We build welding equipment for makers of steel doors and gates, who still clamp and weld their mitred frames by hand. We want to offer them an automated frame welding cell, in which one robot arm handles the frames and another welds them.

1. Volume: 20 cells a year.
2. Work: rectangular frames of four mitred steel tubes, 63.5 x 38.1 x 1.5 mm, lying on the wide side. Sizes run from 1,200 x 700 to 1,500 x 850 mm and change without hand tools. An operator lays the tubes in. Both faces of every mitre are welded.
3. The cell takes finished frames out. It must also carry door frames of 2,100 x 920 mm, 14 kg, that were welded elsewhere.
4. Rated load at the tool face, on top of the cell's own tooling: 50 kg for the handling arm, 20 kg for the welding arm. Tool faces to ISO 9409-1.
5. Everything bolted to the floor stands within 4.5 x 4.5 m. No single lift exceeds 700 kg.
6. Two shifts, about 4,000 hours a year, with no gear or bearing change in five years.
7. Spatter and welding current must not harm guides, bearings or lines.
8. After a stop, or a loss of power or air, nothing may drop. Safety to ISO 10218.
9. The arms are our own build, so that we can repair them. Any arm motor must come off without stripping the arm.
10. Supplies are 400 V three-phase and 6 bar air. Controllers, welding source and fence come from our electrical department.
11. Cost: at most €150,000 a cell in parts and labour, without the items of the electrical department.

We have CNC mills and lathes, presses, saws, sheet metal, welding and painting. Our suppliers cover forgings, castings of all kinds, mouldings, gears, extrusions, heat treatment, electronics and standard machine parts.

The designer's answer:

**What the frames ask of the cell**

A 2,100 x 920 door weighs 13.4 kg, so its size matters more than its weight. The 50 kg rating sizes the handling arm, and the distance to the farthest mitre sizes the welding arm. Four loose tubes must be held square while both faces of each mitre are welded.

| Choice | Alternative | What settles it |
|---|---|---|
| Fixture that turns over | Handler holds the tubes for welding | Each mitre needs both its tubes clamped: eight clamps. The handler would be tied up too |
| Fixture turned 36°, handler off its tail, welder beside its head | All in line | Fixture 3.16 m + two 0.68 m floor plates = 4.52 m, before any gaps |
| T gripper, three slides | Four corner jaws | Corner jaws must each move two ways |
| Wrist motors behind the elbow | Two of them in the wrist | 10.6 kg moved out 0.95 m costs axis 2 99 N m |
| Loose milled rail pads | Milling the welded bed | The bed is 2.6 m long; pads fit ordinary machines |

**Two arms from one shoulder**

Both arms share base, turntable, shoulder, gear case and main drives. That makes 40 of each casting a year from one set of patterns, which serves the cost limit. Lower arms, elbows, forearms and wrists differ. The links are 870 and 1,016 mm in the handler, 1,150 and 1,800 mm in the welder. The wrists then reach 2.05 and 3.11 m from axis 1. The farthest mitre of a 1,500 mm frame lies 2.1 m from the welder's axis 1, beyond the 2.05 m of the handler's links.

Static torque, arm outstretched, with estimated link masses and rated load at the tool face:

| Axis | Handler needs / has, N m | Welder needs / has, N m |
|---|---|---|
| 2 | 4,030 / 4,000 | 2,930 / 4,000 |
| 3 | 1,660 / 1,800 | 850 / 1,800 |
| 4 | 230 / 375 | 24 / 39 |
| 5 | 230 / 330 | 24 / 39 |
| 6 | 64 / 200 | 2 / 20 |

Handler axis 2: (80×0.435 + 85×0.92 + 30×1.45 + 25×1.9 + 47×2.19 + 50×2.07) × 9.81 = 4,030 N m, with 47 kg for the gripper. The drive gives 28 N m × 181.5 × 0.8 = 4,066 N m, and twice the rating for acceleration. Axis 3 gives 15 × 153.75 × 0.8 = 1,845 N m.

Axis 2 has nothing to spare at full stretch, so lower arm, forearm and fork are aluminium. Each 10 kg of forearm casting would weigh 26 kg in iron, and 16 kg more at the casting's middle, 1.45 m out, asks for 228 N m.

The pedestal is sized for stiffness. A 355.6 mm box column with 9.53 mm walls lets the outstretched handler sink about 0.2 mm by its bending. A 200 x 8 mm box would be seven times softer.

**A wrist that lasts**

Coaxial shafts carry axes 5 and 6 through the forearm to hypoid gears. In the handler a 3.5:1 planetary stage follows the hypoid pair of axis 5, and peak pinion thrust is about 4.6 kN. Without that stage it would be 16 kN, above the bearing's static rating of 12.7 kN. A 5:1 stage after the mitre gears carries the handler's flange.

As the shafts lie in a forearm that turns, the controller must move motors 5 and 6 along with axis 4, and motor 6 with axis 5 too. The model turns each shaft with its own axis only, so the teeth of its tilt gears overlap while axis 4 moves.

The welder's long shafts have a steady halfway. I estimate their first critical speed at 7,000 rpm; they run at up to 4,000 with one axis moving, and never above the motors' 6,000.

**Holding a door by three sides**

The main beam is a 63.5 x 76.2 x 3.175 mm profile, 2,400 mm long. Half a door, 66 N at 860 mm beyond the hub screws, bends it by 0.3 mm. Steel strips inside spread the screw load over its thin wall.

Each jaw presses with 60 N m / 0.1 m = 600 N. Three jaws hold 3 × 600 × 2 × 0.15 = 540 N by friction, against the door's 131 N. The 16 x 5 ball screws push with about 540 N.

**Straight rails on a crooked weldment**

The bed is welded from box section and never milled. Rail pads, saddle, risers and face plate are milled loose and set on peelable shims, 3 mm nominal, which take up 2 mm either way. They are then dowelled. Each driven rail's pad also carries the seats of its screw supports, so rail and screw stay parallel.

The bed's largest swing radius, at the clamps when set for the widest frame, is about 805 mm, and the axis stands 840 mm high. Even 400 kg lying 250 mm off the axis needs 981 N m; the drive gives 1,800.

All four corner plates stand on glass-epoxy bushes, and the return cable is bolted under the fixed corner. Current therefore has no path through guides. Trays roof the length slide beneath the tail mitres, and the fixture's lines that see the arc have glass-fibre sleeves.

**Materials and processes at 20 cells a year**

Dies would not pay, so the large housings are sand cast, with draft and with seats a cutter can reach.

| Pieces | Material | Process |
|---|---|---|
| Base, turntable, shoulder, elbows, headstock | Ductile iron | Sand cast, milled |
| Lower arms, forearms, wrist neck, gear cases, forks | A356 | Sand cast, milled |
| Tilt housings; wrist covers | 6061-T6 | Milled; turned |
| Flanges, trunnions, cross shafts | C45 | Turned, drilled |
| Drive shafts | 42CrMo4 | Sawn, induction hardened, ground |
| Spur gears | 16MnCr5 | Turned, hobbed, case hardened, bores ground |
| Pedestals, stands, bed | S235 | Sawn or cut, welded |
| Rail pads | S235 | Sawn, milled |
| Gripper beams | 6063-T6 | Sawn, drilled |
| Hub disc, carriages, corner plates | 6061-T6 | Laser cut, drilled |

Motors, reducers, hypoid and mitre gears, bearings, rails, screws, clamps, torch and wire feeder are bought.

**Lines through turning joints**

The main reducers are hollow: 70 mm on axes 1 and 2, 52 mm on axis 3. The handler's bundle at axis 1 is about 40 mm thick. A full turn of slack in the base spreads that axis's twist over 1.25 m. A rotary union with slip rings feeds the gripper, and energy chains feed its moving clamps. The fixture's supply passes through its hollow turnover axis.

**Assembly and service**

1. Weld and anchor pedestals and stands.
2. Hang the bed, align its bearings, then shim and dowel the pads.
3. Build and wire each arm on an open stand: turntable with base, shoulder, lower arm, elbow, forearm, wrist.
4. Lift the arm onto its pedestal; add gripper or torch.
5. Master the axes and test the stops.

Every arm motor bolts on from outside. The axis 6 coupling is loosened through the oil filler.

**Check against the brief**

- **Volume:** met; the processes suit 20 a year.
- **Frame sizes:** met; the fixture takes 1,044–1,620 x 624–974 mm, set by servo slides.
- **Both faces of every mitre:** to be tested. The nearest mitre lies about 0.5 m from the welder's axis 1, where the arm must fold and the torch point back. All eight seams must first be posed in the model, and the welder's pedestal moved if one can't be reached.
- **Taking frames out:** to be tested. With the length slide moved 140 mm towards the tail, the middle of a 1,414 mm frame is still 2.17 m from the handler's axis 1. The gripper must take it about 200 mm off centre, which its separate slides allow. A 1,200 x 700 mm frame is still 2.29 m away after that move and can be taken only 120 mm off centre, so the slide must bring it farther; how far, and how the frame is held meanwhile, must be worked out.
- **Doors of 2,100 x 920 mm:** met for carrying, with 70 mm of slide travel left to open each end. I estimate 30 kg m² about axis 6, so the controller must hold it to 90°/s.
- **Rated loads:** 20 kg met statically. 50 kg missed at full stretch, where handler axis 2 needs about 1% more than its continuous rating by these estimated masses; with the elbow slightly bent it holds. The gripper must lose at least 2 kg. Aluminium rests and jaws and a main beam 200 mm shorter would save 2.4 kg, which takes off 2.4 × 2.19 × 9.81 = 52 N m and leaves 3,978; as that is barely enough, the links must be weighed too, also for axis 3, which has only 8% to spare. Cycle heating is to be tested.
- **Tool faces:** met, ISO 9409-1-125-6-M10 and 50-4-M6.
- **Floor:** met, 3.7 x 3.9 m over the feet.
- **Lift:** met by estimate; the heavier arm is 560 kg without its pedestal.
- **Five years:** to be tested. I estimate 11,000 hours at full speed for the handler's axis 5 pinion bearing, with gripper and door held level; at rated torque it would be far less. Five years are 20,000 hours, so it lasts only if the axis runs at full speed for at most 55% of them under that load. The load and running time of a cycle must be worked out, and a larger bearing fitted if they ask for more. The lives of the other gears, reducers and bearings aren't shown; they must be calculated for the same cycle, above all that of the handler's axis 2 reducer, which bears about its rated torque at full stretch and load.
- **Spatter and current:** insulation and covers are provided; to be tested in welding.
- **Nothing drops:** every servo motor has a brake, and the toggle clamps lock without air; to be tested at full load. The brakes' holding torque isn't specified yet: on handler axis 2 it must exceed 4,030 / 181.5 = 22 N m.
- **ISO 10218:** missed. Only the controller limits axes 2 to 6. Axis 1 has a stop, but its bare 20 mm pin can't catch the outstretched handler: ½ × 810 kg m² × (3.05 rad/s)² = 3.8 kJ would need 20 mm of give even at the 190 kN or so that shear the pin. That stop must be made stronger and get a buffer. Axes 2 and 3 must get buffered mechanical stops that catch the loaded arm at full speed. For the outstretched handler that is ½ × 680 kg m² × (3.05 rad/s)² = 3.2 kJ, without its motor's rotor. The buffers' stroke, and what they ask of castings and reducers, must be worked out. A fixed stop can't bound more than a full turn, so the range of axis 3, now 440° in the handler and 432° in the welder, must be cut with them; the room for lug and buffers settles how far. The risk assessment must settle whether axes 4 to 6 need stops too. The operator lays tubes in within reach of both arms, so the fence's gate must keep arms and fixture stopped meanwhile.
- **Motor exchange:** met, with the arm propped, as its motors hold it. The handler's air unit comes off before its axis 2 motor, and the gear case's oil is drawn off before a wrist motor.
- **Supplies:** met, 400 V and 6 bar.
- **Cost:** not costed; parts and labour must be added up against the €150,000. Shared castings, sand moulds, stock profiles and unmilled weldments serve it.

The model that follows still has the 47 kg gripper, a bare pin as the stop of axis 1 and no stops on axes 2 and 3. It can't be released until all three are put right and the open points above are settled, save the tests that need a built cell; the pinion bearing must change only if the cycle proves too much for it.

design.py (build123d, millimetres) builds the pieces and their assembly, and ends with product, the parts list, where each made piece names the folder of its shop programs. Its other words: bodies: what moves as one, the first standing still; joins: how the copies of a body hold; joints: a tree, each at 0 in the pose drawn; stops: copies that meet at the end of a range; couples: gears, screws, belts and cables; followers: pushed along until they touch; order: each copy with the way it comes from, and how far; show: about six seconds of the product at work; stands: false if it is held, hung or bolted down; mounted: what a wall, door or bench holds; bends: pressed aside as the other moves; yearly: how many are made in a year; spec: the ratings, loads, sizes and flows of such a product; drives: what moves each axis; tools: tool points with their payload; harnesses: wires and cables with their ends, holds and runs, cut to length; tolerances: datums, sizes and fits that matter, by piece. Part 1 of 7:

FILE: design.py
"""Frame welding cell: a handling arm with a T gripper, a welding arm and a turnover fixture."""

import functools
import math
from bisect import bisect
from collections import defaultdict
from contextlib import contextmanager
from itertools import accumulate
from types import SimpleNamespace as Sizes

from build123d import *


# ---------------------------------------------------------------- Sizes

DRAFT = 1.5
LEAD = 0.5  # lead-in chamfer of seats and spigots
BREAK = 0.3  # on cut edges: small pieces are tumbled, light or milled plates get a pass of the chamfer mill, and the rest is filed
TIGHT = 0.015  # interference of a pressed ball bearing; a drawn needle cup has twice as much
PILOT = 5  # depth of a centring recess
DIAMOND = Sizes(length=18, tight=0.02, collar=2, seat=3, sunk=2)  # diamond pins: the collar and its counterbore are so much wider than the pin
SLOT_PLAY, SLOT_ROOM = 0.02, 1  # of a dowel across its slot, and each way along it
EYE = 7  # drain and vent holes, by which large pieces are also bolted to the machine table
PITCH = {3: 0.5, 4: 0.7, 5: 0.8, 6: 1, 8: 1.25, 10: 1.5, 12: 1.75, 16: 2, 20: 2.5}
CLEAR = {3: 3.4, 4: 4.5, 5: 5.5, 6: 6.6, 8: 9, 10: 11, 12: 13.5, 16: 17.5, 20: 22}
SPOT = {4: 8, 5: 9.5, 6: 11, 8: 15, 10: 18, 12: 20, 16: 26, 20: 36}
THIN, SHEET, QUARTER, HEAVY, STOUT, PLATE, SLAB = 3.04, 4.76, 6.35, 7.94, 9.53, 12.7, 19.05  # stock plate
RIVET_NUT = {4: (6, 4.5, 10), 6: (9, 6, 14)}  # hole, plain length, whole length
WASHER, WASHER_T = {12: 30, 16: 40}, 6  # DIN 7349, under the screws of the reducers' carriers
SHIM_T = 0.5  # nominal; each shim of a wrist is picked at assembly, in steps of 0.02
SQUEEZE, CASE_CORD, MOTOR_RING, MOTOR_SPIGOT = 0.2, 3, (55, 3.5), 3  # O-rings of the main gear rooms


def polar(r, angle):
    return (r * math.cos(math.radians(angle)), r * math.sin(math.radians(angle)))


def circle(d, count, first=None):
    """A bolt circle; its holes straddle X unless the first one's angle is given."""
    return [polar(d / 2, (180 / count if first is None else first) + 360 * k / count) for k in range(count)]


def grid(long, wide, x=0, y=0):
    return sorted({(x + i * long / 2, y + j * wide / 2) for i in (-1, 1) for j in (-1, 1)})


# Servo motors, each with brake and absolute encoder
MAIN_MOTOR = Sizes(square=174, flange=20, stator=165, brake=50, cap=45, cap_d=96, pilot=114.3, bolts=circle(200, 4), m=12, screw=40, shaft=28, out=42)
ELBOW_MOTOR = Sizes(square=130, flange=14, stator=130, brake=42, cap=42, cap_d=90, pilot=110, bolts=circle(145, 4), m=8, screw=30, shaft=22, out=36)
WRIST_MOTOR = Sizes(square=90, flange=10, stator=115, brake=35, cap=28, cap_d=56, pilot=80, bolts=circle(100, 4), m=6, screw=20, shaft=14, out=30)
SLIDE_MOTOR = Sizes(square=40, flange=5, stator=80, pilot=30, bolts=circle(46, 4), m=4, screw=12, shaft=8, out=22)

# Hollow cycloidal reducers: z = 0 is the case's seat, the motor stands `wall` behind it and `offset` aside
MAIN = Sizes(d=340, flange=30, bolts=circle(312, 12), m=12, screw=50, body=284, spigot=15, top=68, carrier=250, out=80,
             out_bolts=circle(205, 8), out_pin=205 / 2, out_m=16, out_screw=65, floor=30, bore=70, tube=80, seal=(80, 100, 10),
             offset=130, wall=80, room=45, pinion=40, stage=33, motor=MAIN_MOTOR, name="Main")
ELBOW = Sizes(d=240, flange=20, bolts=circle(218, 12), m=8, screw=35, body=196, spigot=12, top=47, carrier=170, out=55,
              out_bolts=circle(135, 8), out_pin=135 / 2, out_m=12, out_screw=45, floor=17, bore=52, tube=60, seal=(60, 75, 8),
              offset=98, wall=70, room=38, pinion=32, stage=30, motor=ELBOW_MOTOR, name="Elbow")

# Pedestal, base and turret, alike in both arms
COLUMN, COLUMN_WALL, FLOOR_PLATE, FLOOR_T, TOP_PLATE, TOP_T = 355.6, 9.53, 680, 31.75, 510, 31.5
ANCHORS = grid(580, 580)
TOP_EDGE = Plane((0, TOP_PLATE / 2, TOP_T / 2), (1, 0, 0), (0, 1, 0))
FOOT, FOOT_T, FOOT_BOLTS = 500, 32, grid(420, 420)
BASE_D, BASE_H, BASE_REAR, SOCKET_Z = 440, 228, 310, 62
PANEL_BOLTS = grid(200, 130, 0, 95)
TURRET_Z, SHOULDER_X, SHOULDER_Z, SHOULDER_Y, DRUM_D, SHROUD = 232, 150, 565, 50, 368, 66
DECK_Z, PAD_Z, ARM_Y = TURRET_Z - MAIN.out, TURRET_Z + MAIN.wall, SHOULDER_Y + MAIN.out
SEAT_1 = Plane((0, 0, TURRET_Z), (-1, 0, 0), (0, 0, -1))
SEAT_2 = Plane((SHOULDER_X, SHOULDER_Y, SHOULDER_Z), (0, 0, -1), (0, 1, 0))
SEAT_3 = Plane((0, ARM_Y - ELBOW.out, 0), (-1, 0, 0), (0, 1, 0))
PANEL = Plane((-BASE_REAR, 0, 0), (0, -1, 0), (-1, 0, 0))
TURRET_SIDE = Plane.XZ.offset(MAIN.wall - SHOULDER_Y)
GUARD_BOLTS, OUTRIGGER_BOLTS = [(-185, 103), (-85, 103)], [(-135, 150), (-80, 150)]
# The shoulder's foot: twelve M12 at 62 kN on a mean radius of 103 hold 11500 N m by friction
SHOULDER_FOOT, SHOULDER_GRIP, SHOULDER_DOWELS = (-70, 152), 22, grid(112, 0, 134, 20)
SHOULDER_BOLTS = [(68 + 28 * k, -52) for k in range(6)] + [(66 + 22 * k, 135) for k in range(6)]
# Axis 1 goes a full turn, so its stop gives way: a lug of the turntable tips it over, and both end 1.7 degrees past the range
STOP = Sizes(r=193, d=20, pivot=170, heel=12, reach=90, lean=25, lug=24)
ZERO_PIN = (0, 221)  # a pin of 8 through turntable and base masters axis 1
AIR_BOLTS = [(292, 522), (292, 568)]
HUB_D, HUB_CUP, HEAD_D, HEAD_CUP, HEAD_BOLTS = 346, 280, 246, 186, circle(212, 4)

# Elbow and wrist gear case: the motors' places are seen from the front
CASE_X, CASE_L, CASE_R, CASE_BORE, CASE_WALL, CHEEK_Y = 140, 108, 101, 146, 18, 50
SPUR_M, PINION_Z, WHEEL_Z, SPUR_W, HUB_L = 2, 37, 67, 12, 10
SPUR_CENTRES = SPUR_M * (PINION_Z + WHEEL_Z) / 2
ROLL_ANGLE, TILT_ANGLE, ROLL_PLANE, TILT_PLANE, HUB_START = 207, 153, 70, 46, 5
COUPLING_D, COUPLING_L, COUPLING_SCREW, COUPLING_OFF = 39, 39, 6, 13  # its clamp screws lie so far from its ends and off its axis
PINION_END, PINION_BEARING, PIN_GRIP = ROLL_PLANE + SPUR_W, (10, 22, 6), 14
# Four M12 at 60 kN below the forearm and five M10 at 32 kN beside and above it hold the case; their washers press with under 150 MPa
APRON, APRON_BOLTS, CHEEK_BOLTS, CHEEK_WASHER = 33, grid(34, 40, 40, -140), [polar(87, angle) for angle in range(-45, 76, 30)], (10.5, 20, 2)
CASE_DOWELS, CASE_EYES = [(40, -140), (72, 50)], [(-55, -112), (72, -92), (-5, -135)]
SHELF_Z, SHELF_BOLTS, INSULATOR = 97, grid(60, 72, CASE_X + CASE_L / 2, -86), 45
ROLL = Sizes(d=200, flange=16, bolts=circle(180, 12, 0), body=164, out_bolts=circle(146, 8), spigot=100, hollow=40)
HEAVY_ROLL = Sizes(out=64, ratio=69, parts=("Heavy roll reducer case", "Heavy roll reducer carrier", "Heavy roll crank"))
LIGHT_ROLL = Sizes(out=42, ratio=50, parts=("Roll reducer case", "Roll reducer flexspline", "Roll wave generator"))
ROLL_X, FORE_FLANGE = CASE_X + CASE_L, 16
# Coaxial drive shafts. The tube is fixed in its rear bearing and slides in the others, as the forearm grows with heat
ROD_D, ROD_STOCK, TUBE_D, TUBE_STOCK, TUBE_BORE, SHAFT_CLIP = 12, 12.7, 25, 25.4, 17, Sizes(d=28, t=1.2, groove=24.4, wide=1.3)
SHAFT_BEARING, SHAFT_NEEDLES, SHAFT_BUSH, SHAFT_SEAL, REAR_BEARING = (TUBE_D, 47, 12), (ROD_D, 18, 14), (ROD_D, TUBE_BORE, 16), (TUBE_D, 40, 7), 4.2
# The hubs on the long shafts are shrunk on ground seats, flush with the end: H6/s5 holds 45 N m on the rod and 62 on the tube without play, for a peak of 14.5.
# Splines would need a neck for the hob, and the shafts are too long for the lathe
ROD_SEAT, TUBE_SEAT = (Sizes(bore=d, key=0, tight=tight, reach=(d + tight) / 2, hub=hub) for d, tight, hub in ((ROD_D, 0.025, 28), (24.5, 0.03, 41)))
# The other hubs are keyed. Each hub's set screw bears on the seat or the key, at `reach` from the axis
MOTOR_SEAT, ROLL_SEAT = Sizes(bore=WRIST_MOTOR.shaft, key=5, reach=9, hub=34), Sizes(bore=ROLL.hollow, key=8, reach=22.5, hub=60)
# The wrists' spur gears are case hardened and run in oil. Each gives this share of its module to the backlash, and its seats have stock for grinding
BACKLASH, GRIND = 0.025, 0.2
WRIST_SPUR_W, TWIST_PLANE, BEND_PLANE, BELL_DEPTH, HYPOID_SLANT = 10, 10, 32, 54, 20
# The welder's pinions lie close to the fork's slot: their bosses stand into it, and are skimmed to clear the tilt housing
PINION_BOSS = Sizes(d=34, end=-46, taper=10, play=1)
# The handler's axis 6 ends in a planetary reducer, which carries the flange
FINAL = Sizes(ratio=5, end=137, flange=16, spigot=30, shaft=40, sun=95)
# So does its axis 5: the sun carries the ring gear, and the carrier is clamped on the trunnion. The hypoid pinion's thrust is then 1.4 kN with gripper and door
# held level, 2.3 at rated torque and 4.6 at the peak; its bearing has C 21.6 and C0 12.7 kN, for 11000 hours at full speed under the first
TILT = Sizes(ratio=3.5, d=156, sun=101, gears=116, end=136, clamp=156, clamp_d=90, shaft=50, shoulder=80, trunnion=165, screw=130)

# Drive torques, N m: axes 1 and 2, 28 x 181.5 x 0.8 = 4066; axis 3, 15 x 153.75 x 0.8 = 1845. The handler's axis 4, 4 x 125 x 0.75 = 375;
# axis 5, 4 x 126.8 x 0.65 = 330, by spur, hypoid and planetary stages; axis 6, 4 x 100 x 0.7 = 280, of which the reducer bears 200. The amplifiers hold the welder's wrist to what its gears bear.
# The two arms. Rows: along the link, from and to across it, from and to along the joint's axis, fullness, parting.
HANDLER = Sizes(
    name="Handler", tag="H", at=(-955, 0, 1030), yaw=-50, pose=(-18, 9.5, 7.5, 54, -27.5, 63.5),
    limits=((-180, 180), (-90, 135), (-280, 160), (-360, 360), (-125, 125), (-360, 360)),
    speeds=(175, 175, 175, 250, 250, 355), torques=(4000, 4000, 1800, 375, 330, 200),
    lower=870, rise=170, fore=1016, nose=175, mid=255, hub_y=362, head_y=345, wall=12, raised=25,
    arm_rows=[(40, -140, 140, 140, 350), (150, -128, 128, 140, 354), (260, -106, 106, 152, 356), (480, -88, 88, 186, 354), (680, -84, 84, 178, 344), (830, -92, 92, 150, 334)],
    roll=HEAVY_ROLL, bushes=1, fore_rows=[(ROLL_X + HEAVY_ROLL.out + 8, 64, 64, 2), (420, 66, 66, 2), (600, 64, 62, 2.2), (690, 76, 62, 2.8), (790, 112, 70, 5), (846, 114, 70, 5)], fore_wall=11,
    root=170, slot=125, cheek_d=192, fork_rows=[(-170, 70, 114), (-140, 70, 111), (-98, 72, 89), (-20, 84, 85)], fork_bolts=grid(56, 106), fork_m=10, fork_screw=70,
    half=49, tilt_end=75, cap_m=8, module=2, teeth=36, hypoid=20, ring=(104, 150), shank=20, needles=(20, 26, 16), pinion_bearing=(17, 47, 22.2),
    bearing=(50, 72, 12), seal=(60, 75, 8), cheek_bearing=(60, 78, 10), cheek_seal=(60, 70, 7), floor=72, web=(82, 91), ring_bolts=circle(76, 6), m=6, cover_bolts=circle(170, 6), cover_d=184,
    core_bolts=circle(30, 4), core_m=8, core_pins=circle(44, 4, 90)[:3], core_pin=8, pin_l=18, ring_pin=(38, 0), mitre=Sizes(module=3, teeth=20, face=14), tenon=(34, 16),
    retainer=(73, THIN), retainer_bolts=circle(60, 4), retainer_screw=(5, 12), lock_nut=28, hub=80, hub_bolts=circle(56, 6), hub_pins=[(28, 0)],
    # ISO 9409-1-125-6-M10
    flange_d=160, flange_t=28, flange_bore=(80, 15), tool_bolts=circle(125, 6), tool_m=10, tool_pin=(62.5, 0))
WELDER = Sizes(
    name="Welder", tag="W", at=(1850, 1670, 480), yaw=216, pose=(-14.1, -5, 34, 0, 60, 0),
    limits=((-180, 180), (-90, 135), (-272, 160), (-200, 200), (-140, 140), (-450, 450)),
    speeds=(175, 175, 180, 350, 360, 600), torques=(4000, 4000, 1800, 39, 39, 20),
    lower=1150, rise=190, fore=1800, nose=100, mid=205, hub_y=276, head_y=272, wall=12, raised=0,
    arm_rows=[(40, -140, 140, 138, 266), (150, -124, 124, 138, 268), (280, -94, 94, 140, 268), (600, -80, 80, 146, 264), (900, -76, 76, 146, 262), (1000, -90, 90, 142, 262), (1110, -100, 100, 138, 262)],
    roll=LIGHT_ROLL, bushes=3, fore_rows=[(ROLL_X + LIGHT_ROLL.out + 8, 64, 64, 2), (380, 60, 60, 2), (470, 53, 53, 2), (1000, 48, 48, 2), (1180, 48, 48, 2), (1270, 46, 46, 2), (1484, 45, 45, 2)], fore_wall=11,
    neck_rows=[(1496, 46, 45, 2), (1520, 47, 45, 2), (1620, 75, 47, 5), (1675, 76, 47, 5)],
    # Wrist
    root=125, slot=101, cheek_d=122, fork_rows=[(-125, 47, 76), (-104, 46, 73), (-66, 46, 61), (-15, 53, 58)], fork_bolts=grid(34, 74), fork_m=6, fork_screw=35,
    half=28, tilt_end=72, cap_m=4, module=1.5, teeth=31, hypoid=40, ring=(64, 92), shank=17, needles=(17, 23, 12), pinion_bearing=(15, 35, 16),
    bearing=(30, 42, 7), seal=(35, 47, 7), cheek_bearing=(35, 47, 7), cheek_seal=(35, 42, 4), floor=47, web=(55, 61), ring_bolts=circle(46, 6), m=4, cover_bolts=circle(106, 6), cover_d=116,
    core_bolts=circle(18, 4), core_m=5, core_pins=circle(25, 4, 90)[:3], core_pin=4, pin_l=12, ring_pin=(23, 0), mitre=Sizes(module=2, teeth=18, face=8), tenon=(20, 10),
    retainer=(52, 2.28), retainer_bolts=circle(43, 4), retainer_screw=(3, 8), lock_nut=25, hub=34, hub_bolts=circle(18, 4), hub_pins=circle(25, 4, 90)[:3],
    # ISO 9409-1-50-4-M6
    flange_d=63, flange_t=20, flange_bore=(31.5, 11), tool_bolts=circle(50, 4), tool_m=6, tool_pin=(25, 0))
for arm in (HANDLER, WELDER):
    arm.centres = arm.module * arm.teeth
    arm.pinions = [polar(arm.centres, angle) for angle in (-HYPOID_SLANT, 180 + HYPOID_SLANT)]
    arm.face = arm.web[1] + 1  # the fork's side, under the cover
    arm.journal = arm.web[1] + arm.m + 2
    arm.back = arm.half - arm.bearing[2]  # mounting distance of the mitre gears
    arm.mitre_room = math.ceil(arm.mitre.module * (arm.mitre.teeth + math.sqrt(2)) + 1)  # over their tips
    arm.fore_x, arm.bell = ROLL_X + arm.roll.out, arm.fore - arm.root
    arm.post, arm.earth_seat = (Plane((*polar(116, angle), ARM_Y + MAIN.floor + arm.raised)) for angle in (0, -45))
HOLDER_SEAT = Plane((330, 0, HANDLER.hub_y - 10))
GUIDE_X, GUIDE_H = 1090, 105
# A bearing halfway along the welder's forearm lifts its shafts' first critical speed to 7000 rpm; they run at 2400 and 4000
STEADY_X, STEADY_D, STEADY_W, STEADY_SCREW = 960, 64, 22, 16
STEADY_SCREWS = [Plane((STEADY_X, *polar(STEADY_D / 2 + STEADY_SCREW, angle)), (1, 0, 0), (0, *polar(1, angle))) for angle in (30, 150, 270)]
NECK_X, NECK_D, NECK_FLANGE, NECK_PILOT, NECK_BOLTS = 1490, 118, 12, 84, circle(105, 6)  # the welder's forearm parts here
ARM_BAND = [(982, -84, 84, 147, 258), (994, -93, 93, 138, 266), (1006, -95, 95, 138, 266), (1018, -88, 88, 146, 258)]  # below the head of its lower arm
FORE_COLLARS = ((385, 132), (1270, 100))  # beads on the welder's forearm: place, diameter

# Slides: 15 mm rail and 16 x 5 ball screw, measured from the motor end on top of the beam
LONG_RAIL, SHORT_RAIL, RAIL_PITCH, BLOCK_H, BLOCK_BOLTS = 880, 520, 60, 28, grid(26, 26)
SCREW_OFF, SCREW_Z, SUPPORT_L, HOLDER_L, NUT_D, NUT_BOLTS, HOLDER_BOLTS = 32, -14, 70, 32, 28, circle(38, 4), grid(0, 30)
SUPPORT_BOLTS, END_BOLTS = [(-58, -46), (-12, -46)], [(10, -36), (10, -56)]

# Frames and clamps: a clamp station is measured from the tube's middle, X outward
TUBE_W, TUBE_H, TUBE_WALL = 63.5, 38.1, 1.5
DOOR, HATCH = (2100, 920), (1414, 800)
REST_H, REST_BOLTS, REST_DOWELS, CLAMP_BOLTS, JAW_BOLTS = 25, grid(36, 0), grid(0, 24), grid(30, 62, 150), grid(0, 32, 60)
PIVOT, JAW_Z, JAW_SWING, SHIM = (100, 0, 55), REST_H + TUBE_H, 105, 1.5
HYBRID = 28  # M23 socket with five contacts and a shut-off air passage

# Gripper: Z out of the flange, X along the main beam
ADAPTER_D, ADAPTER_L, ADAPTER_FLOOR, DISC_D = 180, 50, 13, 416
# The adapter's rim is a spigot in the disc, and a dowel clocks it; each beam stands on two more
DISC_BOLTS, DISC_DOWEL, DISC_SEAT = [polar(82, angle) for angle in (30, 120, 150, 210, 300, 330)], (0, -82), 2
BEAM_W, BEAM_H, BEAM_WALL, BEAM_L, STUB_X, STUB_END = 63.5, 76.2, 3.175, 2400, 32, 885
BEAM_Z = ADAPTER_L + STOUT + BEAM_H
# Steel strips inside the beams spread the screws' 15 kN over the thin wall, with 12 MPa
STRIP, STRIP_BOLTS, STRIP_DOWELS = Sizes(long=110, wide=47.625, t=7.938), grid(60, 30), grid(90, 0)
BEAM_STRIPS, STUB_STRIPS = [Pos(x, 0) for x in (-130, 130)], [Pos(STUB_X, 145) * Rot(0, 0, 90)]
BEAM_BOLTS, STUB_BOLTS = ([tuple((at * Pos(*p)).position)[:2] for at in strips for p in STRIP_BOLTS] for strips in (BEAM_STRIPS, STUB_STRIPS))
BEAM_DOWELS, STUB_DOWELS = grid(350, 0), grid(0, 90, STUB_X, 145)
BLOCK_X = -50
END_SLIDES = [(Rot(0, 0, turn) * Pos(195, 0, BEAM_Z), side) for turn, side in ((0, -1), (180, 1))]
STUB_SLIDE = (Pos(STUB_X, 745, BEAM_Z) * Rot(0, 0, -90), 1)
CHAIN_X, CHAIN_Y, TRAY_Z, LONG_TRAY, SHORT_TRAY, TRAY_TAB, TRAY_BOLT_Z = -76, 80, 10, 630, 450, 50, (78, 112)
END_TRAYS, STUB_TRAY = [Pos(x, 0, TRAY_Z - THIN) for x in (745, -745)], Pos(STUB_X, 555, TRAY_Z - THIN) * Rot(0, 0, 90)
BEAM_CLAMP = Plane((-260, BEAM_W / 2, 95), (1, 0, 0), (0, 1, 0))
STUB_CLAMPS = [Plane((STUB_X, y, BEAM_Z - BEAM_H), (0, 1, 0), (0, 0, -1)) for y in (420, 715)]
DISTRIBUTOR, DISTRIBUTOR_BOLTS = Pos(235, 120), grid(176, 0)
LOOP_HOLDERS = ((-185, -15), (60, -132))
# The swivel's standing inlet leans back to a clamp on the tilt axis; its turning lead is clamped to the valve plate, and passes in front of both
SWIVEL_BOLT, SWIVEL_SCREW, SWIVEL_IN = 123, 37, Plane((0, 136, 2), (1, 0, 0), (0, *polar(1, -60)))
SWIVEL_OUT, LEAD_CLAMP = Plane((*polar(128, 40), 40), (0, 0, 1), (*polar(1, 40), 0)), Pos(polar(268, 40)) * Rot(0, 0, 40)

# Fixture: X along the turnover axis from the tail, Z up from that axis
AXIS_H = 840
TROUGH, TROUGH_CLAMP = Pos(470, 0, -425), (205, -470)
FIXTURE = Pos(-370, 1050, AXIS_H) * Rot(0, 0, 36)
BED, BED_TOP, BED_Y, BED_ENDS, BACK_Y, BACK_H, HEAD_X, BOX_WALL = 101.6, -110, 300, (110, 2100), 700, 203.2, 2620, 6.35
# The mitres overhang the cross beams, so that the torch reaches them from below
CROSS, CROSS_FROM, CROSS_TO, CROSS_X, NEAR_Y, OVERHANG, CORNER_BLOCK, CORNER_CLAMP = 88.9, -780, 640, 595, -366, 110, 70, 130
FAR_X, FAR_Y = CROSS_X + HATCH[0] - TUBE_W - 2 * OVERHANG, NEAR_Y + HATCH[1] - TUBE_W
# No weldment is milled. Rail pads, saddle, risers and face plate are milled loose and bolted on peelable shims, which take up 2 mm of distortion
# either way; when they are true, the dowel holes are drilled and reamed through both pieces
PACK, PACK_GAUGE, PAD_SEAT, SADDLE_T, RISER = 3, 50, 7, 15.88, Sizes(square=50.8, stock=2, bolts=grid(0, 34), dowels=grid(34, 0), grip=11)
RAIL_SEAT = PACK + PAD_SEAT
# A driven rail's pad is an angle, whose other leg carries the ball screw's supports, PAD_SIDE off the beam; the seats are skimmed
ANGLE, PAD_SIDE, SKIM = (101.6, 76.2, 9.525), 11, 1
# Trays on the travelling beam roof the length slide's rails, screw and chain under the tail mitres: place and width. The corner plates roof the width slides
TRAY_L, TRAY_T, TRAY_LIFT, WIDE_TRAY, NARROW_TRAY = 300, 2.28, 5, 170, 70
SPATTER_TRAYS = [(40 - BED_Y, WIDE_TRAY), (BED_Y, NARROW_TRAY), (TROUGH_CLAMP[1], NARROW_TRAY)]
BACK_BRACKETS = (400, 1680)
CROSS_TOP = BED_TOP + RAIL_SEAT + BLOCK_H + PLATE + PACK + CROSS
BED_SLIDE = Pos(1072, 0, BED_TOP + RAIL_SEAT) * Rot(0, 0, 180)
CROSS_SLIDE = Pos(0, -600, CROSS_TOP + RAIL_SEAT) * Rot(0, 0, 90)
BED_CLAMPS = [Plane((x, y, BED_TOP - BED), (-1, 0, 0), (0, 0, -1)) for x, y in ((1620, -20), (1010, -20), (1620, 20))]
END_CLAMPS, RETURN_LUG = grid(0, 120), (48, 135)
# All four corner plates stand on insulating bushes, so that the welding current has no way but the frame to the return under the
# fixed corner; the tacks begin there
BUSH_T, BUSHES = 3.5, {4: (7, 11), 6: (9, 15)}  # flange; shank and flange across
CORNER_Z = CROSS_TOP + RAIL_SEAT + BLOCK_H + BUSH_T
RETURN_STUD = Plane((FAR_X + OVERHANG - RETURN_LUG[0], FAR_Y - RETURN_LUG[1], CORNER_Z), (1, 0, 0), (0, 0, -1))
TAIL_FLANGE, TAIL_BOLTS, TAIL_DOWELS, TRUNNION_SEAT = (104, 13), circle(84, 6), grid(84, 0), 3
FACE_BOLTS, FACE_DOWELS = grid(90, 200, BED / 2 - BED_TOP), grid(0, 200, BED / 2 - BED_TOP)
STAND, STAND_TOP, LEG, LEG_Y, TAIL_X, PILLOW_H = 127, -244, 152.4, (0, 670), -110, 57
HEAD_SEAT = Plane((HEAD_X + SLAB - TRUNNION_SEAT + ELBOW.out, 0, 0), (0, 0, -1), (-1, 0, 0))
HEADSTOCK_H, HEADSTOCK_BOLTS, PILLOW_BOLTS, STAND_ANCHORS = -STAND_TOP - SLAB, grid(0, 330), grid(0, 158), grid(240, 240)
LEG_SIDE, DUMP_BOLTS, STAND_CLAMP = Plane((BED / 2, 0, -540), (0, 1, 0), (1, 0, 0)), grid(64, 0), Plane((STAND / 2, 110, STAND_TOP - STAND / 2), (0, 0, 1), (1, 0, 0))

YELLOW, DARK, GREY, BLUE, BLACK = "#e6cf12 paint", "#2b2829 paint", "#6d6b6e paint", "#8fb0bf paint", "black paint"
IRON, CAST_AL, STEEL, AL, C45, TOUGH_STEEL = "ductile iron", "aluminium A356", "mild steel S235", "aluminium 6061-T6", "steel C45", "alloy steel 42CrMo4"
GEAR_STEEL = "case-hardening steel 16MnCr5"
FLIP, ALONG_X, ALONG_Y = Rot(180, 0, 0), Plane.YZ.location, Plane.ZX.location

# ---------------------------------------------------------------- Lofted bodies


def section(x, y0, y1, z0, z1, n, mid, slope, side):
    """The outline across X at x: y0 to y1 wide at height mid, z0 to z1 high. n: 2 an ellipse, 3 full, 6 nearly square; (above, below) if they differ. Both halves lean in from mid by slope, the draft."""
    y, half, edges = (y0 + y1) / 2, (y1 - y0) / 2, []
    for high, power in zip((z1 - mid, z0 - mid), n if isinstance(n, tuple) else (n, n)):
        if abs(high) < 1e-6:
            edges.append(Edge.make_line((x, y1, mid), (x, y0, mid)))
            continue
        lean = min(slope * abs(high), 0.6 * half)
        turns = [k * math.pi / 400 for k in range(401)]
        rise = [abs(math.sin(t)) ** (2 / power) if 0 < k < 400 else 0 for k, t in enumerate(turns)]
        fine = [Vector(x, y + (half - lean * r) * math.copysign(abs(math.cos(t)) ** (2 / power), math.cos(t)), mid + high * r) for t, r in zip(turns, rise)]
        run = [0, *accumulate((b - a).length for a, b in zip(fine, fine[1:]))]
        spots = [(bisect(run, s := run[-1] * k / 12) - 1, s) for k in range(1, 12)]
        points = [fine[0], *(fine[i] + (fine[i + 1] - fine[i]) * ((s - run[i]) / (run[i + 1] - run[i])) for i, s in spots), fine[-1]]
        ways = [Vector(0, -lean, way * high).normalized() * (run[-1] / 12) for way in (1, -1)]
        edges.append(Edge.make_spline(points, ways, parameters=list(range(13)), scale=False))
    return Wire([edges[side < 0], Edge.make_line((x, y0, mid), (x, y1, mid))] if side else edges)


def rounded(s, depth, how):
    """Rows that close the end s over depth: a "dome", a barrel about "y" or "z" (which narrows at its tip, for draft), or "flat" with an edge of that radius."""
    x, y0, y1, z0, z1, n, mid = s
    y, out = (y0 + y1) / 2, []
    for f in (0.12, 0.2, 0.3, 0.4, 0.5, 0.6, 0.7, 0.8, 0.87, 0.93, 0.97, 0.99, 1):
        fy, fz = {"dome": (f, f), "y": (1, f), "z": (f, 1 - (1 - f) ** 4 * 1.3), "flat": (1, 1)}[how]
        edge = abs(depth) * (1 - f) * (how == "flat")
        out.append((x + depth * (1 - math.sqrt(1 - f * f)), y + (y0 - y) * fy + edge, y + (y1 - y) * fy - edge, mid + (z0 - mid) * fz + edge, mid + (z1 - mid) * fz - edge, n, mid))
    return out


def even(rows):
    """Rows at even steps, on curves that pass through the given ones and never overshoot them: a loft through uneven sections bulges."""
    flat = [(*r[:5], *(r[5] if isinstance(r[5], tuple) else (r[5], r[5])), r[6]) for r in rows]
    steps = [math.hypot(b[0] - a[0], max(abs(v - u) for u, v in zip(a[1:5], b[1:5]))) for a, b in zip(flat, flat[1:])]
    rates = [[(v - u) / h for u, v in zip(a, b)] for a, b, h in zip(flat, flat[1:], steps)]
    slopes = [rates[0], *([2 * p * q / (p + q) if p * q > 0 else 0 for p, q in zip(a, b)] for a, b in zip(rates, rates[1:])), rates[-1]]
    out, count = [], min(max(round(sum(steps) / 15), 20), 40)
    for i in range(count):
        s, k = i * sum(steps) / (count - 1), 0
        while k < len(steps) - 1 and s > steps[k]:
            s, k = s - steps[k], k + 1
        t, h = s / steps[k], steps[k]
        r = [(1 + 2 * t) * (1 - t) ** 2 * a + t * (1 - t) ** 2 * h * p + t * t * (3 - 2 * t) * b + t * t * (t - 1) * h * q for a, b, p, q in zip(flat[k], flat[k + 1], slopes[k], slopes[k + 1])]
        out.append((*r[:5], (r[5], r[6]), r[7]))
    return out


def laid(rows, wall, start, end, past):
    rows = [(*r[:5], r[5] if len(r) > 5 else 2.5, r[6] if len(r) > 6 else (r[3] + r[4]) / 2) for r in rows]
    if wall:
        slope = lambda k, i: (rows[min(k + 1, len(rows) - 1)][i] - rows[max(k - 1, 0)][i]) / (rows[min(k + 1, len(rows) - 1)][0] - rows[max(k - 1, 0)][0])
        rows = [(r[0], *(r[i] + wall * math.hypot(1, slope(k, i)) * (1 if i % 2 else -1) for i in range(1, 5)), *r[5:]) for k, r in enumerate(rows)]
    for way, how in ((1, start), (-1, end)):
        first, rest = (rows[0], rows[1:]) if way > 0 else (rows[-1], rows[-2::-1])
        first = (first[0] + way * (wall if how else -past * bool(wall)), *first[1:])
        rows = ((rounded(first, way * max(how[0] - wall, 1), how[1]) if how else [first]) + rest)[::way]
    return even(rows)


def body(rows, wall=0.0, start=None, end=None, side=0, past=1.0, draft=1.5, at=Plane.XY):
    """A smooth solid along X through rows (x, y0, y1, z0, z1, n, mid); n and mid may be left off; mid = z0 (a flat bottom) is for solid bodies with square or dome ends only.
    start, end: (depth, "dome", "y", "z" or "flat") closes that end inside the first or last x, round or with an edge radius, and the next row lies further in than depth; None cuts it square and leaves it open.
    With wall: the room inside, which runs past an open end. side: 1 or -1 gives only what lies above or below mid; a room then reaches 1 past it, so that a half shell is the one less the other. at: where X, Y and Z lie."""
    rows = [(*r[:6], r[6] - side * bool(wall)) for r in laid(rows, wall, start, end, past)]
    near = [(rows[max(k - 1, 0)], rows[min(k + 1, len(rows) - 1)]) for k in range(len(rows))]
    steep = [min(math.hypot(1, max(abs(b[1] - a[1]), abs(b[2] - a[2])) / (b[0] - a[0])), 4) for a, b in near]
    return Solid.make_loft([at * section(*r, math.tan(math.radians(draft)) * s, side) for r, s in zip(rows, steep)])


# ---------------------------------------------------------------- Features

PIECES, FEATURES = {}, []


def listed(name, entry):
    """Enters a piece in the parts list. Its function keeps the table of its features, as a drawing does."""
    PIECES[name] = entry

    def wrap(make):
        @functools.cache
        def built():
            FEATURES.clear()
            part = make()
            built.features = FEATURES[:]
            if "bought" in entry and (threads := [f.thread for f in FEATURES if getattr(f, "thread", None)]):
                entry["threads"] = threads
            return part
        built.entry, built.title = entry, name
        return built
    return wrap


def made(name, material, finish):
    return listed(name, {"folder": name.lower().replace(" ", "_"), "material": material, "finish": finish})


def bought(name, sold_as, grams, finish="steel", material="steel"):
    return listed(name, {"bought": sold_as, "grams": grams, "finish": finish, "material": material})


def note(kind, **sizes):
    FEATURES.append(Sizes(kind=kind, **sizes))


def level(z, up=1):
    """The plane at height z; one that looks down keeps X."""
    return Plane((0, 0, z), (1, 0, 0), (0, 0, up))


def moved(on, x=0, y=0, z=0):
    return Plane(on.location * Pos(x, y, z))


def behind(on, depth):
    """The far face of a wall of that depth."""
    return Plane(on.location * Pos(0, 0, -depth) * FLIP)


def spun(profile, on=Plane.XY, mode=Mode.ADD):
    """Revolves (radius, height) corners about the plane's normal."""
    with BuildSketch(Plane(on.origin, on.x_dir, -on.y_dir)) as half:
        Polygon(*[p for k, p in enumerate(profile) if p != profile[k - 1]], align=None)
    return revolve(half.sketch, Axis(on.origin, on.z_dir), mode=mode)


def steps(start, *lands):
    """Corners of a stepped shaft or bore from its (diameter, up to) lands."""
    ends = [start, *(to for _, to in lands)]
    return [(d / 2, z) for k, (d, _) in enumerate(lands) for z in ends[k:k + 2]]


def ring(outer, inner, z0, z1, on=Plane.XY, mode=Mode.ADD):
    spun([(inner / 2, z0), (outer / 2, z0), (outer / 2, z1), (inner / 2, z1)], on, mode)


def turned(outside, inside=None):
    """A lathe piece from its outer and inner corners, both listed upward; every square outer edge gets a lead-in."""
    corners = outside + (inside or [(0, outside[0][1]), (0, outside[-1][1])])[::-1]
    profile = []
    for k, corner in enumerate(corners):
        a, b, c = Vector(corners[k - 1]), Vector(corner), Vector(corners[(k + 1) % len(corners)])
        into, onward = (b - a).normalized(), (c - b).normalized()
        edge = b.X > 0 and into.cross(onward).Z > 0.99
        profile += [(p.X, p.Y) for p in ((b - into * LEAD, b + onward * LEAD) if edge else (b,))]
    note("turned", profile=profile)
    spun(profile)


def block(x0, x1, y0, y1, z0, z1, r=0, about=Axis.Z, mode=Mode.ADD):
    """A box between its faces; r rounds the edges along one axis, or all of them."""
    box = Solid.make_box(x1 - x0, y1 - y0, z1 - z0, Plane((x0, y0, z0)))
    add(box.fillet(r, box.edges().filter_by(about) if about else box.edges()) if r else box, mode=mode)


def hull(lobes, grow=0):
    """The outline stretched round (x, y, radius) lobes, which are listed anticlockwise."""
    normals = [math.degrees(math.atan2(b[1] - a[1], b[0] - a[0]) - math.acos((a[2] - b[2]) / math.dist(a[:2], b[:2]))) for a, b in zip(lobes, lobes[1:] + lobes[:1])]
    rim = lambda lobe, angle: Vector(lobe[:2]) + Vector(polar(lobe[2] + grow, angle))
    edges = []
    for k, lobe in enumerate(lobes):
        start, sweep = normals[k - 1], (normals[k] - normals[k - 1]) % 360
        edges.append(Edge.make_three_point_arc(*(rim(lobe, start + sweep * t) for t in (0, 0.5, 1))))
        edges.append(Edge.make_line(rim(lobe, normals[k]), rim(lobes[(k + 1) % len(lobes)], normals[k])))
    return Face(Wire(edges))


def oblong(x0, x1, y0, y1, r):
    return [(x0 + r, y0 + r, r), (x1 - r, y0 + r, r), (x1 - r, y1 - r, r), (x0 + r, y1 - r, r)]


def outline(corners, r=0):
    with BuildSketch() as shape:
        Polygon(*corners, align=None)
        if r:
            fillet(shape.vertices(), r)
    return shape.sketch.face()


def disc(d):
    return Face(Wire.make_circle(d / 2))


def prism(face, z0, z1, on=Plane.XY, mode=Mode.ADD):
    extrude(on.offset(z0) * face, z1 - z0, dir=on.z_dir, mode=mode)


def drafted(lobes, z0, parting, z1, on=Plane.XY, edges=(0, 0)):
    """A cast block that tapers both ways from its parting, with rounded edges at its two faces."""
    rows = [(parting, 0)]
    for z, way, r in ((z0, -1, edges[0]), (z1, 1, edges[1])):
        for angle in (0, 30, 60, 90) if r else (90,) * (z != parting):
            across, along = polar(r, angle)
            height = z - way * (r - along)
            rows.append((height, abs(height - parting) * math.tan(math.radians(DRAFT)) + r - across))
    loft([on.offset(z) * hull(lobes, -inset) for z, inset in sorted(rows)], ruled=True)


def sharp_edges(part, inside):
    sides = defaultdict(list)
    for face in part.faces():
        for edge in face.edges():
            sides[edge].append(face)
    normals = {edge: [face.normal_at(edge @ 0.5) for face in faces] for edge, faces in sides.items() if len(faces) == 2}
    return [edge for edge, (a, b) in normals.items() if a.dot(b) < 0.95 and part.is_inside(edge @ 0.5 + (a - b).normalized() * 0.3) == inside]


def blend(part, r):
    """Fillets every inside corner of a casting."""
    fillet(sharp_edges(part, True), r)


def deburred(part, where=lambda edge: True):  # filed at the bench, which the steps leave out
    """Breaks the cut edges of a tube, a bent sheet or a heavy plate that is too large for the tumbler."""
    chamfer([edge for edge in sharp_edges(part, False) if where(edge)], BREAK)


def fettled(part, where=lambda face: True):  # filed at the bench, which the steps leave out
    """Breaks the rims of a casting's milled faces."""
    planes = [f.on for f in FEATURES if f.kind in ("faced", "back")]
    milled = [face for face in part.faces().filter_by(GeomType.PLANE) if any(face.normal_at().dot(on.z_dir) > 0.999 and on.contains(face.center(), 0.01) for on in planes)]
    chamfer([edge for face in milled if where(face) for edge in face.outer_wire().edges()], BREAK)


def faced(on, trim=False, within=math.inf):
    """A cast face that is milled flat."""
    note("faced", on=on, within=within)
    if trim:
        split(bisect_by=on, keep=Keep.BOTTOM)


def bored(on, d, depth, seat=False, through=False):
    """A round recess; a seat is finished to H7 and has a lead-in."""
    note("bored", on=on, d=d, depth=depth, seat=seat, through=through)
    mouth = [(d / 2, -LEAD), (d / 2 + LEAD, 0)] if seat else [(d / 2, 0)]
    spun([(0, -depth), (d / 2, -depth), *mouth, (0, 0)], on, Mode.SUBTRACT)


def press_seat(on, bearing, shim=0):
    _, d, width = bearing
    bored(on, round(d - TIGHT, 3), width + shim, seat=True)


def back_faced(on, d, high):
    """A ring cut behind a flange as a seat for screw heads; it leaves a neck of that diameter."""
    note("back", on=on, d=d, high=high)
    ring(d + 60, d, 0, high, on, Mode.SUBTRACT)


def chamfered(on, length, size):
    """A lead-in along the plane's Y axis; the metal lies toward +X."""
    note("chamfered", on=on, length=length, size=size)
    prism(outline([(0, 0), (0, -size), (size, 0)]), -length / 2, length / 2, Plane(on.location * Rot(90, 0, 0)), Mode.SUBTRACT)


def pocket(on, lobes, depth, kind="pocket"):
    note(kind, on=on, lobes=lobes, depth=depth)
    prism(hull(lobes), -depth, 0, on, Mode.SUBTRACT)


def drilled(on, points, d, depth, blind=False, flat=False, ream=False, m=0, tap=0, above=0, sink=0):
    """Holes from a face. A blind one ends in the drill's point; above: cast stock over the face that the drill clears."""
    tip = d / 2 / math.tan(math.radians(59)) if blind else 0
    mouth = [(d / 2, -tap), (m / 2, -tap), (m / 2, above)] if m else [(d / 2, (d - sink) / 2), (sink / 2, 0)] if sink else [(d / 2, above)]
    cutter = spun([(0, -depth - tip), (d / 2, -depth), *mouth, (0, above)], mode=Mode.PRIVATE).solid()
    add([cutter.moved(moved(on, *p).location) for p in points], mode=Mode.SUBTRACT)
    for p in points:
        at = moved(on, *p)
        thread = m and {"male": False, "d": m, "pitch": PITCH[m], "from": tuple(at.origin), "to": tuple(at.offset(-tap).origin)}
        note("hole", on=at, d=d, depth=depth, through=not (blind or flat), flat=flat, ream=ream, m=m, tap=tap, above=above, sink=sink, thread=thread)


def tapped(on, points, m, depth, through=False):
    drilled(on, points, round(m - PITCH[m] + 0.01, 1), depth + (0 if through else 3 * PITCH[m]), blind=not through, m=m, tap=depth)


def riveted(on, points, m, wall):
    """Countersunk holes for flush rivet nuts, where a wall is too thin to tap."""
    drilled(on, points, RIVET_NUT[m][0], wall, sink=RIVET_NUT[m][0] + 2 * LEAD)
    note("nuts", on=on, points=points, m=m)


def pinned(on, points, d, length):
    """Blind reamed holes for half of each dowel."""
    drilled(on, points, d, length / 2 + 2, blind=True, ream=True)


def dowel_slot(at, d, fixed=(0, 0)):
    """The ends of a slot for the dowel that clocks a piece. It points at the pilot or dowel that locates the piece, so that their distance may scatter"""
    along = (Vector(at) - Vector(fixed)).normalized() * SLOT_ROOM
    return [(end.X, end.Y, (d + SLOT_PLAY) / 2) for end in (Vector(at) - along, Vector(at) + along)]


def slotted(on, at, d, length, fixed=(0, 0)):
    """A blind slot for half of a dowel."""
    pocket(on, dowel_slot(at, d, fixed), length / 2 + 2, "slot")


def collar_seat(on, at, d):
    """The counterbore for a diamond pin's collar."""
    spotfaced(on.offset(-DIAMOND.sunk), [at], d + DIAMOND.seat, DIAMOND.sunk)


def hole_and_slot(on, fixed, other, d, length):
    """Takes the free halves of two dowels."""
    pinned(on, [fixed], d, length)
    slotted(on, other, d, length, fixed)


def spotfaced(on, points, d, above):
    """Flat seats or counterbores whose floor is the plane."""
    drilled(on, points, d, 0, flat=True, above=above)


def cleared(on, points, m, depth, sunk=0):
    """Clearance holes under screw heads that bear on the plane, sunk so far below the surface."""
    if sunk:
        spotfaced(on, points, SPOT[m], sunk)
    drilled(on, points, CLEAR[m], depth)


def sunk_eyes(on, points, depth):
    """Holes that bolt a casting to the machine table, with the heads sunk below the far face while that is milled"""
    drilled(behind(on, depth), [(x, -y) for x, y in points], SPOT[8], 8, blind=True, above=5)
    drilled(on, points, EYE, depth - 8)


def stud(m, length):
    ring(m, 0, -length, 0)
    threaded(True, m, PITCH[m], length)


def threaded(male, d, pitch, length):
    note("thread", thread={"male": male, "d": d, "pitch": pitch, "from": (0, 0, 0), "to": (0, 0, -length)})


def flange_plane(a, b, t):
    """The outer face of a flange bent up from the edge a to b: X along the edge, Y up from the end of the bend."""
    along = (Vector(b) - Vector(a)).normalized()
    out = along.cross(Vector(0, 0, 1))
    return Plane(Vector(a) + out * 2.5 * t + Vector(0, 0, 2.5 * t), along, out)


def plate(face, t, flanges=()):
    """Cut plate on z = 0. Each flange (a, b, corners) is bent up square from the edge a to b, on a radius of 1.5 t."""
    note("plate", face=face, t=t, flanges=flanges)
    prism(face, 0, t)
    for a, b, corners in flanges:
        on, wide = flange_plane(a, b, t), math.dist(a, b)
        edge = Face(Wire.make_polygon([(*a, 0), (*b, 0), (*b, t), (*a, t)]))
        revolve(edge, Axis((*a, 2.5 * t), -on.x_dir), 90)
        prism(outline([(0, 0), (wide, 0), *corners]), -t, 0, on)


def box_tube(axis, centre, w, h, wall, start, end, mitre=0):
    """A sawn length of box section about an axis; w lies along the next axis."""
    note("sawn", axis=axis, centre=centre, section={"type": "box", "w": w, "h": h, "wall": wall, "r": 2 * wall}, start=start, end=end, mitre=mitre)
    on = Plane(Pos(centre) * {"X": ALONG_X, "Y": ALONG_Y, "Z": Pos()}[axis])
    with BuildSketch() as section:
        RectangleRounded(w, h, 2 * wall)
        RectangleRounded(w - 2 * wall, h - 2 * wall, wall, mode=Mode.SUBTRACT)
    spare = w * bool(mitre)
    prism(section.sketch.face(), start - spare, end + spare, on)
    if mitre:
        split(bisect_by=Plane(on.offset(start).location * Rot(0, mitre, 0)), keep=Keep.TOP)
        split(bisect_by=Plane(on.offset(end).location * Rot(0, -mitre, 0)), keep=Keep.BOTTOM)


def flat_bar(axis, centre, w, h, length):
    """A sawn length of solid bar from its centre on; w lies along the next axis."""
    note("sawn", axis=axis, centre=centre, section={"type": "rect", "w": w, "h": h}, start=0, end=length, mitre=0)
    prism(outline([(-w / 2, -h / 2), (w / 2, -h / 2), (w / 2, h / 2), (-w / 2, h / 2)]), 0, length, Plane(Pos(centre) * {"X": ALONG_X, "Z": Pos()}[axis]))


def ground(d, z0, z1, stock, inside=False):
    note("ground", d=d, z0=z0, z1=z1, stock=stock, inside=inside)
    ring(*((d, 0) if inside else (stock + 1, d)), z0, z1, mode=Mode.SUBTRACT)


def keyed(seat, z0, z1):
    """A key on the +X side of a shaft along Z."""
    block(seat.bore / 2 - 2, seat.reach, -seat.key / 2, seat.key / 2, z0, z1)


def broached(seat, z0, z1):
    """The keyway of a hub."""
    note("broached", z0=z0, z1=z1, section={"type": "keyway", "w": seat.key, "to": seat.reach + 0.3})
    block(0, seat.reach + 0.3, -seat.key / 2, seat.key / 2, z0, z1, mode=Mode.SUBTRACT)


def witness(at, out):
    """One of two marks that stand in line when their axis is at zero"""
    drilled(Plane(at, z_dir=out), [(0, 0)], 4, 6, blind=True)


def set_screw_hole(hub, bore, z):
    drilled(Plane((hub / 2, 0, z), (0, 1, 0), (1, 0, 0)), [(0, 0)], 4.2, (hub - bore) / 2 + 1, m=5, tap=(hub - bore) / 2 + 1)


def half_gap(module, count, backlash, r):
    """Half the angle between two 20 degree involute teeth, at that radius."""
    pitch = module * count / 2
    base = pitch * math.cos(math.radians(20))
    unwound = lambda r: math.tan(math.acos(min(base / r, 1))) - math.acos(min(base / r, 1))
    return math.degrees((math.pi * module / 2 + backlash) / (2 * pitch) - unwound(pitch) + unwound(r))


def tooth_gap(module, count, backlash, lay=polar):
    """The gap between two teeth, about +X; lay puts a radius and an angle on the plane."""
    pitch, gap = module * count / 2, functools.partial(half_gap, module, count, backlash)
    base, root, tip = pitch * math.cos(math.radians(20)), pitch - 1.25 * module, pitch + 1.1 * module
    low = max(base, root)
    with BuildSketch() as gaps:
        with BuildLine():
            for side in (1, -1):
                ThreePointArc(*(lay(r, side * gap(r)) for r in (low, pitch, tip)))
                if low > root:
                    Line(lay(root, side * gap(low)), lay(low, side * gap(low)))
            for r in (root, tip):
                Line(lay(r, gap(r)), lay(r, -gap(r)))
        make_face()
    return gaps.sketch.face()


def cut_gaps(cutter, count):
    """Leaves a tooth on +X."""
    add([cutter.moved(Rot(0, 0, (k + 0.5) * 360 / count)) for k in range(count)], mode=Mode.SUBTRACT)


def toothed(module, count, z0, z1, backlash):
    note("teeth", module=module, count=count, z0=z0, z1=z1, backlash=backlash)
    cut_gaps(Solid.extrude(tooth_gap(module, count, backlash).moved(Pos(0, 0, z0)), (0, 0, z1 - z0)), count)


# ---------------------------------------------------------------- Standard parts and bought drive units

# Screws are grade 12.9 and, like the studs and set screws, go in with medium thread lock; grease plugs with thread sealant
HEADS = {3: (5.5, 2.5), 4: (7, 3), 5: (8.5, 4), 6: (10, 5), 8: (13, 6), 10: (16, 8), 12: (18, 10), 16: (24, 14), 20: (30, 17)}


def across_flats(size, sides):
    return outline(circle(size / math.cos(math.pi / sides), sides))


@functools.cache
def make_screw(m, length):
    head, key = HEADS[m]
    with BuildPart() as p:
        spun([(0, -length), *steps(-length, (m, 0), (head, m)), (0, m)])
        prism(across_flats(key, 6), 0.45 * m, m, mode=Mode.SUBTRACT)
    return p.part


@functools.cache
def make_sunk_screw(m, length):
    with BuildPart() as p:
        spun([(0, -length), (m / 2, -length), (m / 2, -0.62 * m), (1.12 * m, 0), (0, 0)])
        prism(across_flats(HEADS[m][1] - m // 5, 6), -0.45 * m, 0, mode=Mode.SUBTRACT)
    return p.part


@functools.cache
def make_set_screw(m, length):
    with BuildPart() as p:
        ring(m, 0, -length, 0)
        prism(across_flats(m / 2, 6), -2.3, 0, mode=Mode.SUBTRACT)
    return p.part


@functools.cache
def make_dowel(d, length):
    with BuildPart() as p:
        turned(steps(0, (d, length)))
    return p.part


def diamond_pin(d):
    """The shank is p6; the collar is shut in between its counterbore and the mating face. The head is g6 and bears on two lands only,
    at +Y and -Y, so that its hole may lie a little off along X"""
    length, r, land, tight = DIAMOND.length, d / 2 - 0.005, d / 10, (d + DIAMOND.tight) / 2
    shank, head = length / 2 - DIAMOND.sunk, length / 2 - 0.1
    flanks = outline([(side * x, side * y) for side in (1, -1) for x, y in ((land, -r), (land + r * math.tan(math.radians(30)), 0), (land, r))])
    with BuildPart() as p:
        spun([(0, 0), (r - LEAD, 0), (tight, LEAD), (tight, shank), *steps(shank, (d + DIAMOND.collar, head), (2 * r, length - LEAD)), (r - LEAD, length), (0, length)])
        prism((disc(d + 2) - flanks).face(), head, length, mode=Mode.SUBTRACT)
    return p.part


def o_ring(bore, cord):
    with BuildPart() as p:
        Torus((bore + cord) / 2, cord / 2)
    return p.part

def rivet_nut(m):  # the bulge that setting raises behind the wall is left out
    d, plain, length = RIVET_NUT[m]
    with BuildPart() as p:
        spun([(0, -length), (d / 2, -length), (d / 2, -LEAD), (d / 2 + LEAD, 0), (m / 2 + LEAD, 0), (m / 2 + LEAD, -plain), (0, -plain)])
        tapped(level(-plain), [(0, 0)], m, length - plain, through=True)
    return p.part


def sleeve(bore, outer, width, play=0):
    with BuildPart() as p:
        ring(outer, bore + play, 0, width)
    return p.part


def race(size, outer):
    """One ring of a ball bearing; the outer one includes balls and shields."""
    bore, d, width = size
    between = bore + 0.45 * (d - bore)
    return sleeve(between, d, width, 0.06) if outer else sleeve(bore, between, width)


def grooved_race(size, outer):
    """One ring of a bearing that is held by the other ring alone: the balls, drawn as one with the outer ring, run in the inner ring's groove."""
    bore, d, width = size
    land, depth = (bore + 0.45 * (d - bore)) / 2 + 0.03 * outer, (d - bore) / 12 - 0.05 * outer
    track = [(land - depth * (k in (3, 5)), width * k / 8) for k in (0, 2, 3, 5, 6, 8)]
    seat = (d if outer else bore) / 2
    with BuildPart() as p:
        spun([*track, (seat, width), (seat, 0)])
    return p.part


def flutes(k):
    """Room for a socket key along the motor's corners."""
    for at in k.bolts:
        ring(SPOT[k.m] + k.m, 0, -k.stator - getattr(k, "brake", 0), -k.flange, Plane((*at, 0)), Mode.SUBTRACT)


def stator(k):
    with BuildPart() as p:
        prism(hull(oblong(*[-k.square / 2, k.square / 2] * 2, k.m)), -k.flange, 0)
        prism(across_flats(k.square - 2, 8), -k.stator, -k.flange)
        flutes(k)
        ring(k.pilot - 0.04, 0, 0, MOTOR_SPIGOT)
        if k in (MAIN_MOTOR, ELBOW_MOTOR):  # the boss of its shaft seal carries the O-ring
            ring(MOTOR_RING[0], k.shaft + 0.06, MOTOR_SPIGOT, MOTOR_SPIGOT + MOTOR_GLAND - 0.3)
        ring(0.55 * k.square + 1, 0, 14 - k.stator, -19, mode=Mode.SUBTRACT)
        ring(k.shaft + 0.06, 0, -k.stator, 3, mode=Mode.SUBTRACT)
        cleared(Plane.XY, k.bolts, k.m, k.flange)
        if k is SLIDE_MOTOR:
            block(18, 26, -9, 9, -70, -52)
    return p.part


def rotor(k):
    with BuildPart() as p:
        ring(k.shaft, 0, -k.stator - getattr(k, "brake", 12), k.out)
        ring(0.55 * k.square, 0, 14.1 - k.stator, -19.1)
        if k is SLIDE_MOTOR:  # star knob for setting by hand
            prism(outline([polar(21 - 7 * (n % 2), 30 * n) for n in range(12)], 3), -k.stator - 22, -k.stator - 10)
        elif k is WRIST_MOTOR:
            keyed(MOTOR_SEAT, HUB_START + 1, k.out - 2)
        else:
            block(0, k.shaft / 2 + 2.5, -3, 3, 12, k.out)
            tapped(level(k.out), [(0, 0)], 8, 14)
    return p.part


def motor_sockets(k):
    """Mouths of a motor's power and encoder sockets: at the back of the wrist motors, at the side of the larger ones."""
    back = -k.stator - k.brake
    if k is WRIST_MOTOR:
        return Plane((0, 30, back - 14), (1, 0, 0), (0, 0, -1)), Plane((0, -12, back - k.cap - 8), (1, 0, 0), (0, 0, -1))
    return Plane((0, k.square / 2 + 20, back + 22), (1, 0, 0), (0, 1, 0)), Plane((0, k.cap_d / 2 + 12, back - 18), (1, 0, 0), (0, 1, 0))


def brake(k):
    with BuildPart() as p:
        prism(across_flats(k.square - 4, 8), -k.stator - k.brake, -k.stator)
        flutes(k)
        ring(k.shaft + 1, 0, -k.stator - k.brake, -k.stator, mode=Mode.SUBTRACT)
        ring(20 if k is WRIST_MOTOR else 28, 0, -25, 0, motor_sockets(k)[0])
    return p.part


def encoder(k):
    back, r = -k.stator - k.brake, k.cap_d / 2
    with BuildPart() as p:
        spun([(0, -k.cap), (r - 7, -k.cap), (r - 2, 5 - k.cap), (r, 0), (0, 0)], Plane((0, -12 * (k is WRIST_MOTOR), back)))
        ring(k.shaft + 4, 0, back - 6, back, mode=Mode.SUBTRACT)
        ring(15, 0, -18, 0, motor_sockets(k)[1])
    return p.part


def reducer_case(k):
    """Pin ring, with the outer races of the main bearings."""
    with BuildPart() as p:
        turned(steps(-k.spigot, (k.body - 0.04, 0), (k.d, k.flange), (k.body, k.top)), steps(-k.spigot, (k.carrier + 0.06, 2), (k.carrier + 12, k.top - 12), (k.carrier + 0.06, k.top)))
        cleared(level(k.flange), k.bolts, k.m, k.flange)
    return p.part


def reducer_carrier(k):
    """Output carrier with its two discs, three cranks and planets, and the cable tube."""
    with BuildPart() as p:
        turned(steps(4 - k.wall, (k.tube, 2 - k.room), (k.tube + 8, 4.9 - k.room), (k.tube, -k.spigot - 0.9), (k.carrier - 0.04, 2.1), (k.carrier + 11, k.top - 12.1), (k.carrier - 0.04, k.out)), steps(4 - k.wall, (k.bore, k.out)))
        tapped(level(k.out), k.out_bolts, k.out_m, k.out_screw - k.floor - WASHER_T + 4)
        pinned(level(k.out), [(0, k.out_pin)], 10, 18)
    return p.part


def centre_gear(k):
    with BuildPart() as p:
        ring(2 * k.offset - k.pinion - 0.6, k.tube + 0.06, 5 - k.room, -k.spigot - 1)
    return p.part


def input_pinion(k):
    shaft, out, end = k.motor.shaft, k.motor.out, k.wall - k.spigot - 3
    with BuildPart() as p:
        turned(steps(10, (k.pinion, end)), steps(10, (shaft + 0.02, out), (CLEAR[8], out + 10), (SPOT[8], end)))
        block(0, shaft / 2 + 2.7, -3.01, 3.01, 10, out, mode=Mode.SUBTRACT)
    return p.part


MAIN_SERVO = "AC servo motor 4.5 kW 28 N m, to 6000 rpm, 400 V, shaft seal, 24 V brake, absolute encoder"
ELBOW_SERVO = "AC servo motor 2.5 kW 15 N m, to 6000 rpm, 400 V, shaft seal, 24 V brake, absolute encoder"
WRIST_SERVO = "AC servo motor 1 kW 4 N m, to 6000 rpm, 400 V, shaft seal, 24 V brake, absolute encoder"
SLIDE_SERVO = "integrated servo motor 150 W 0.48 N m 48 V with brake, batteryless multiturn encoder, CAN driver and hand knob"
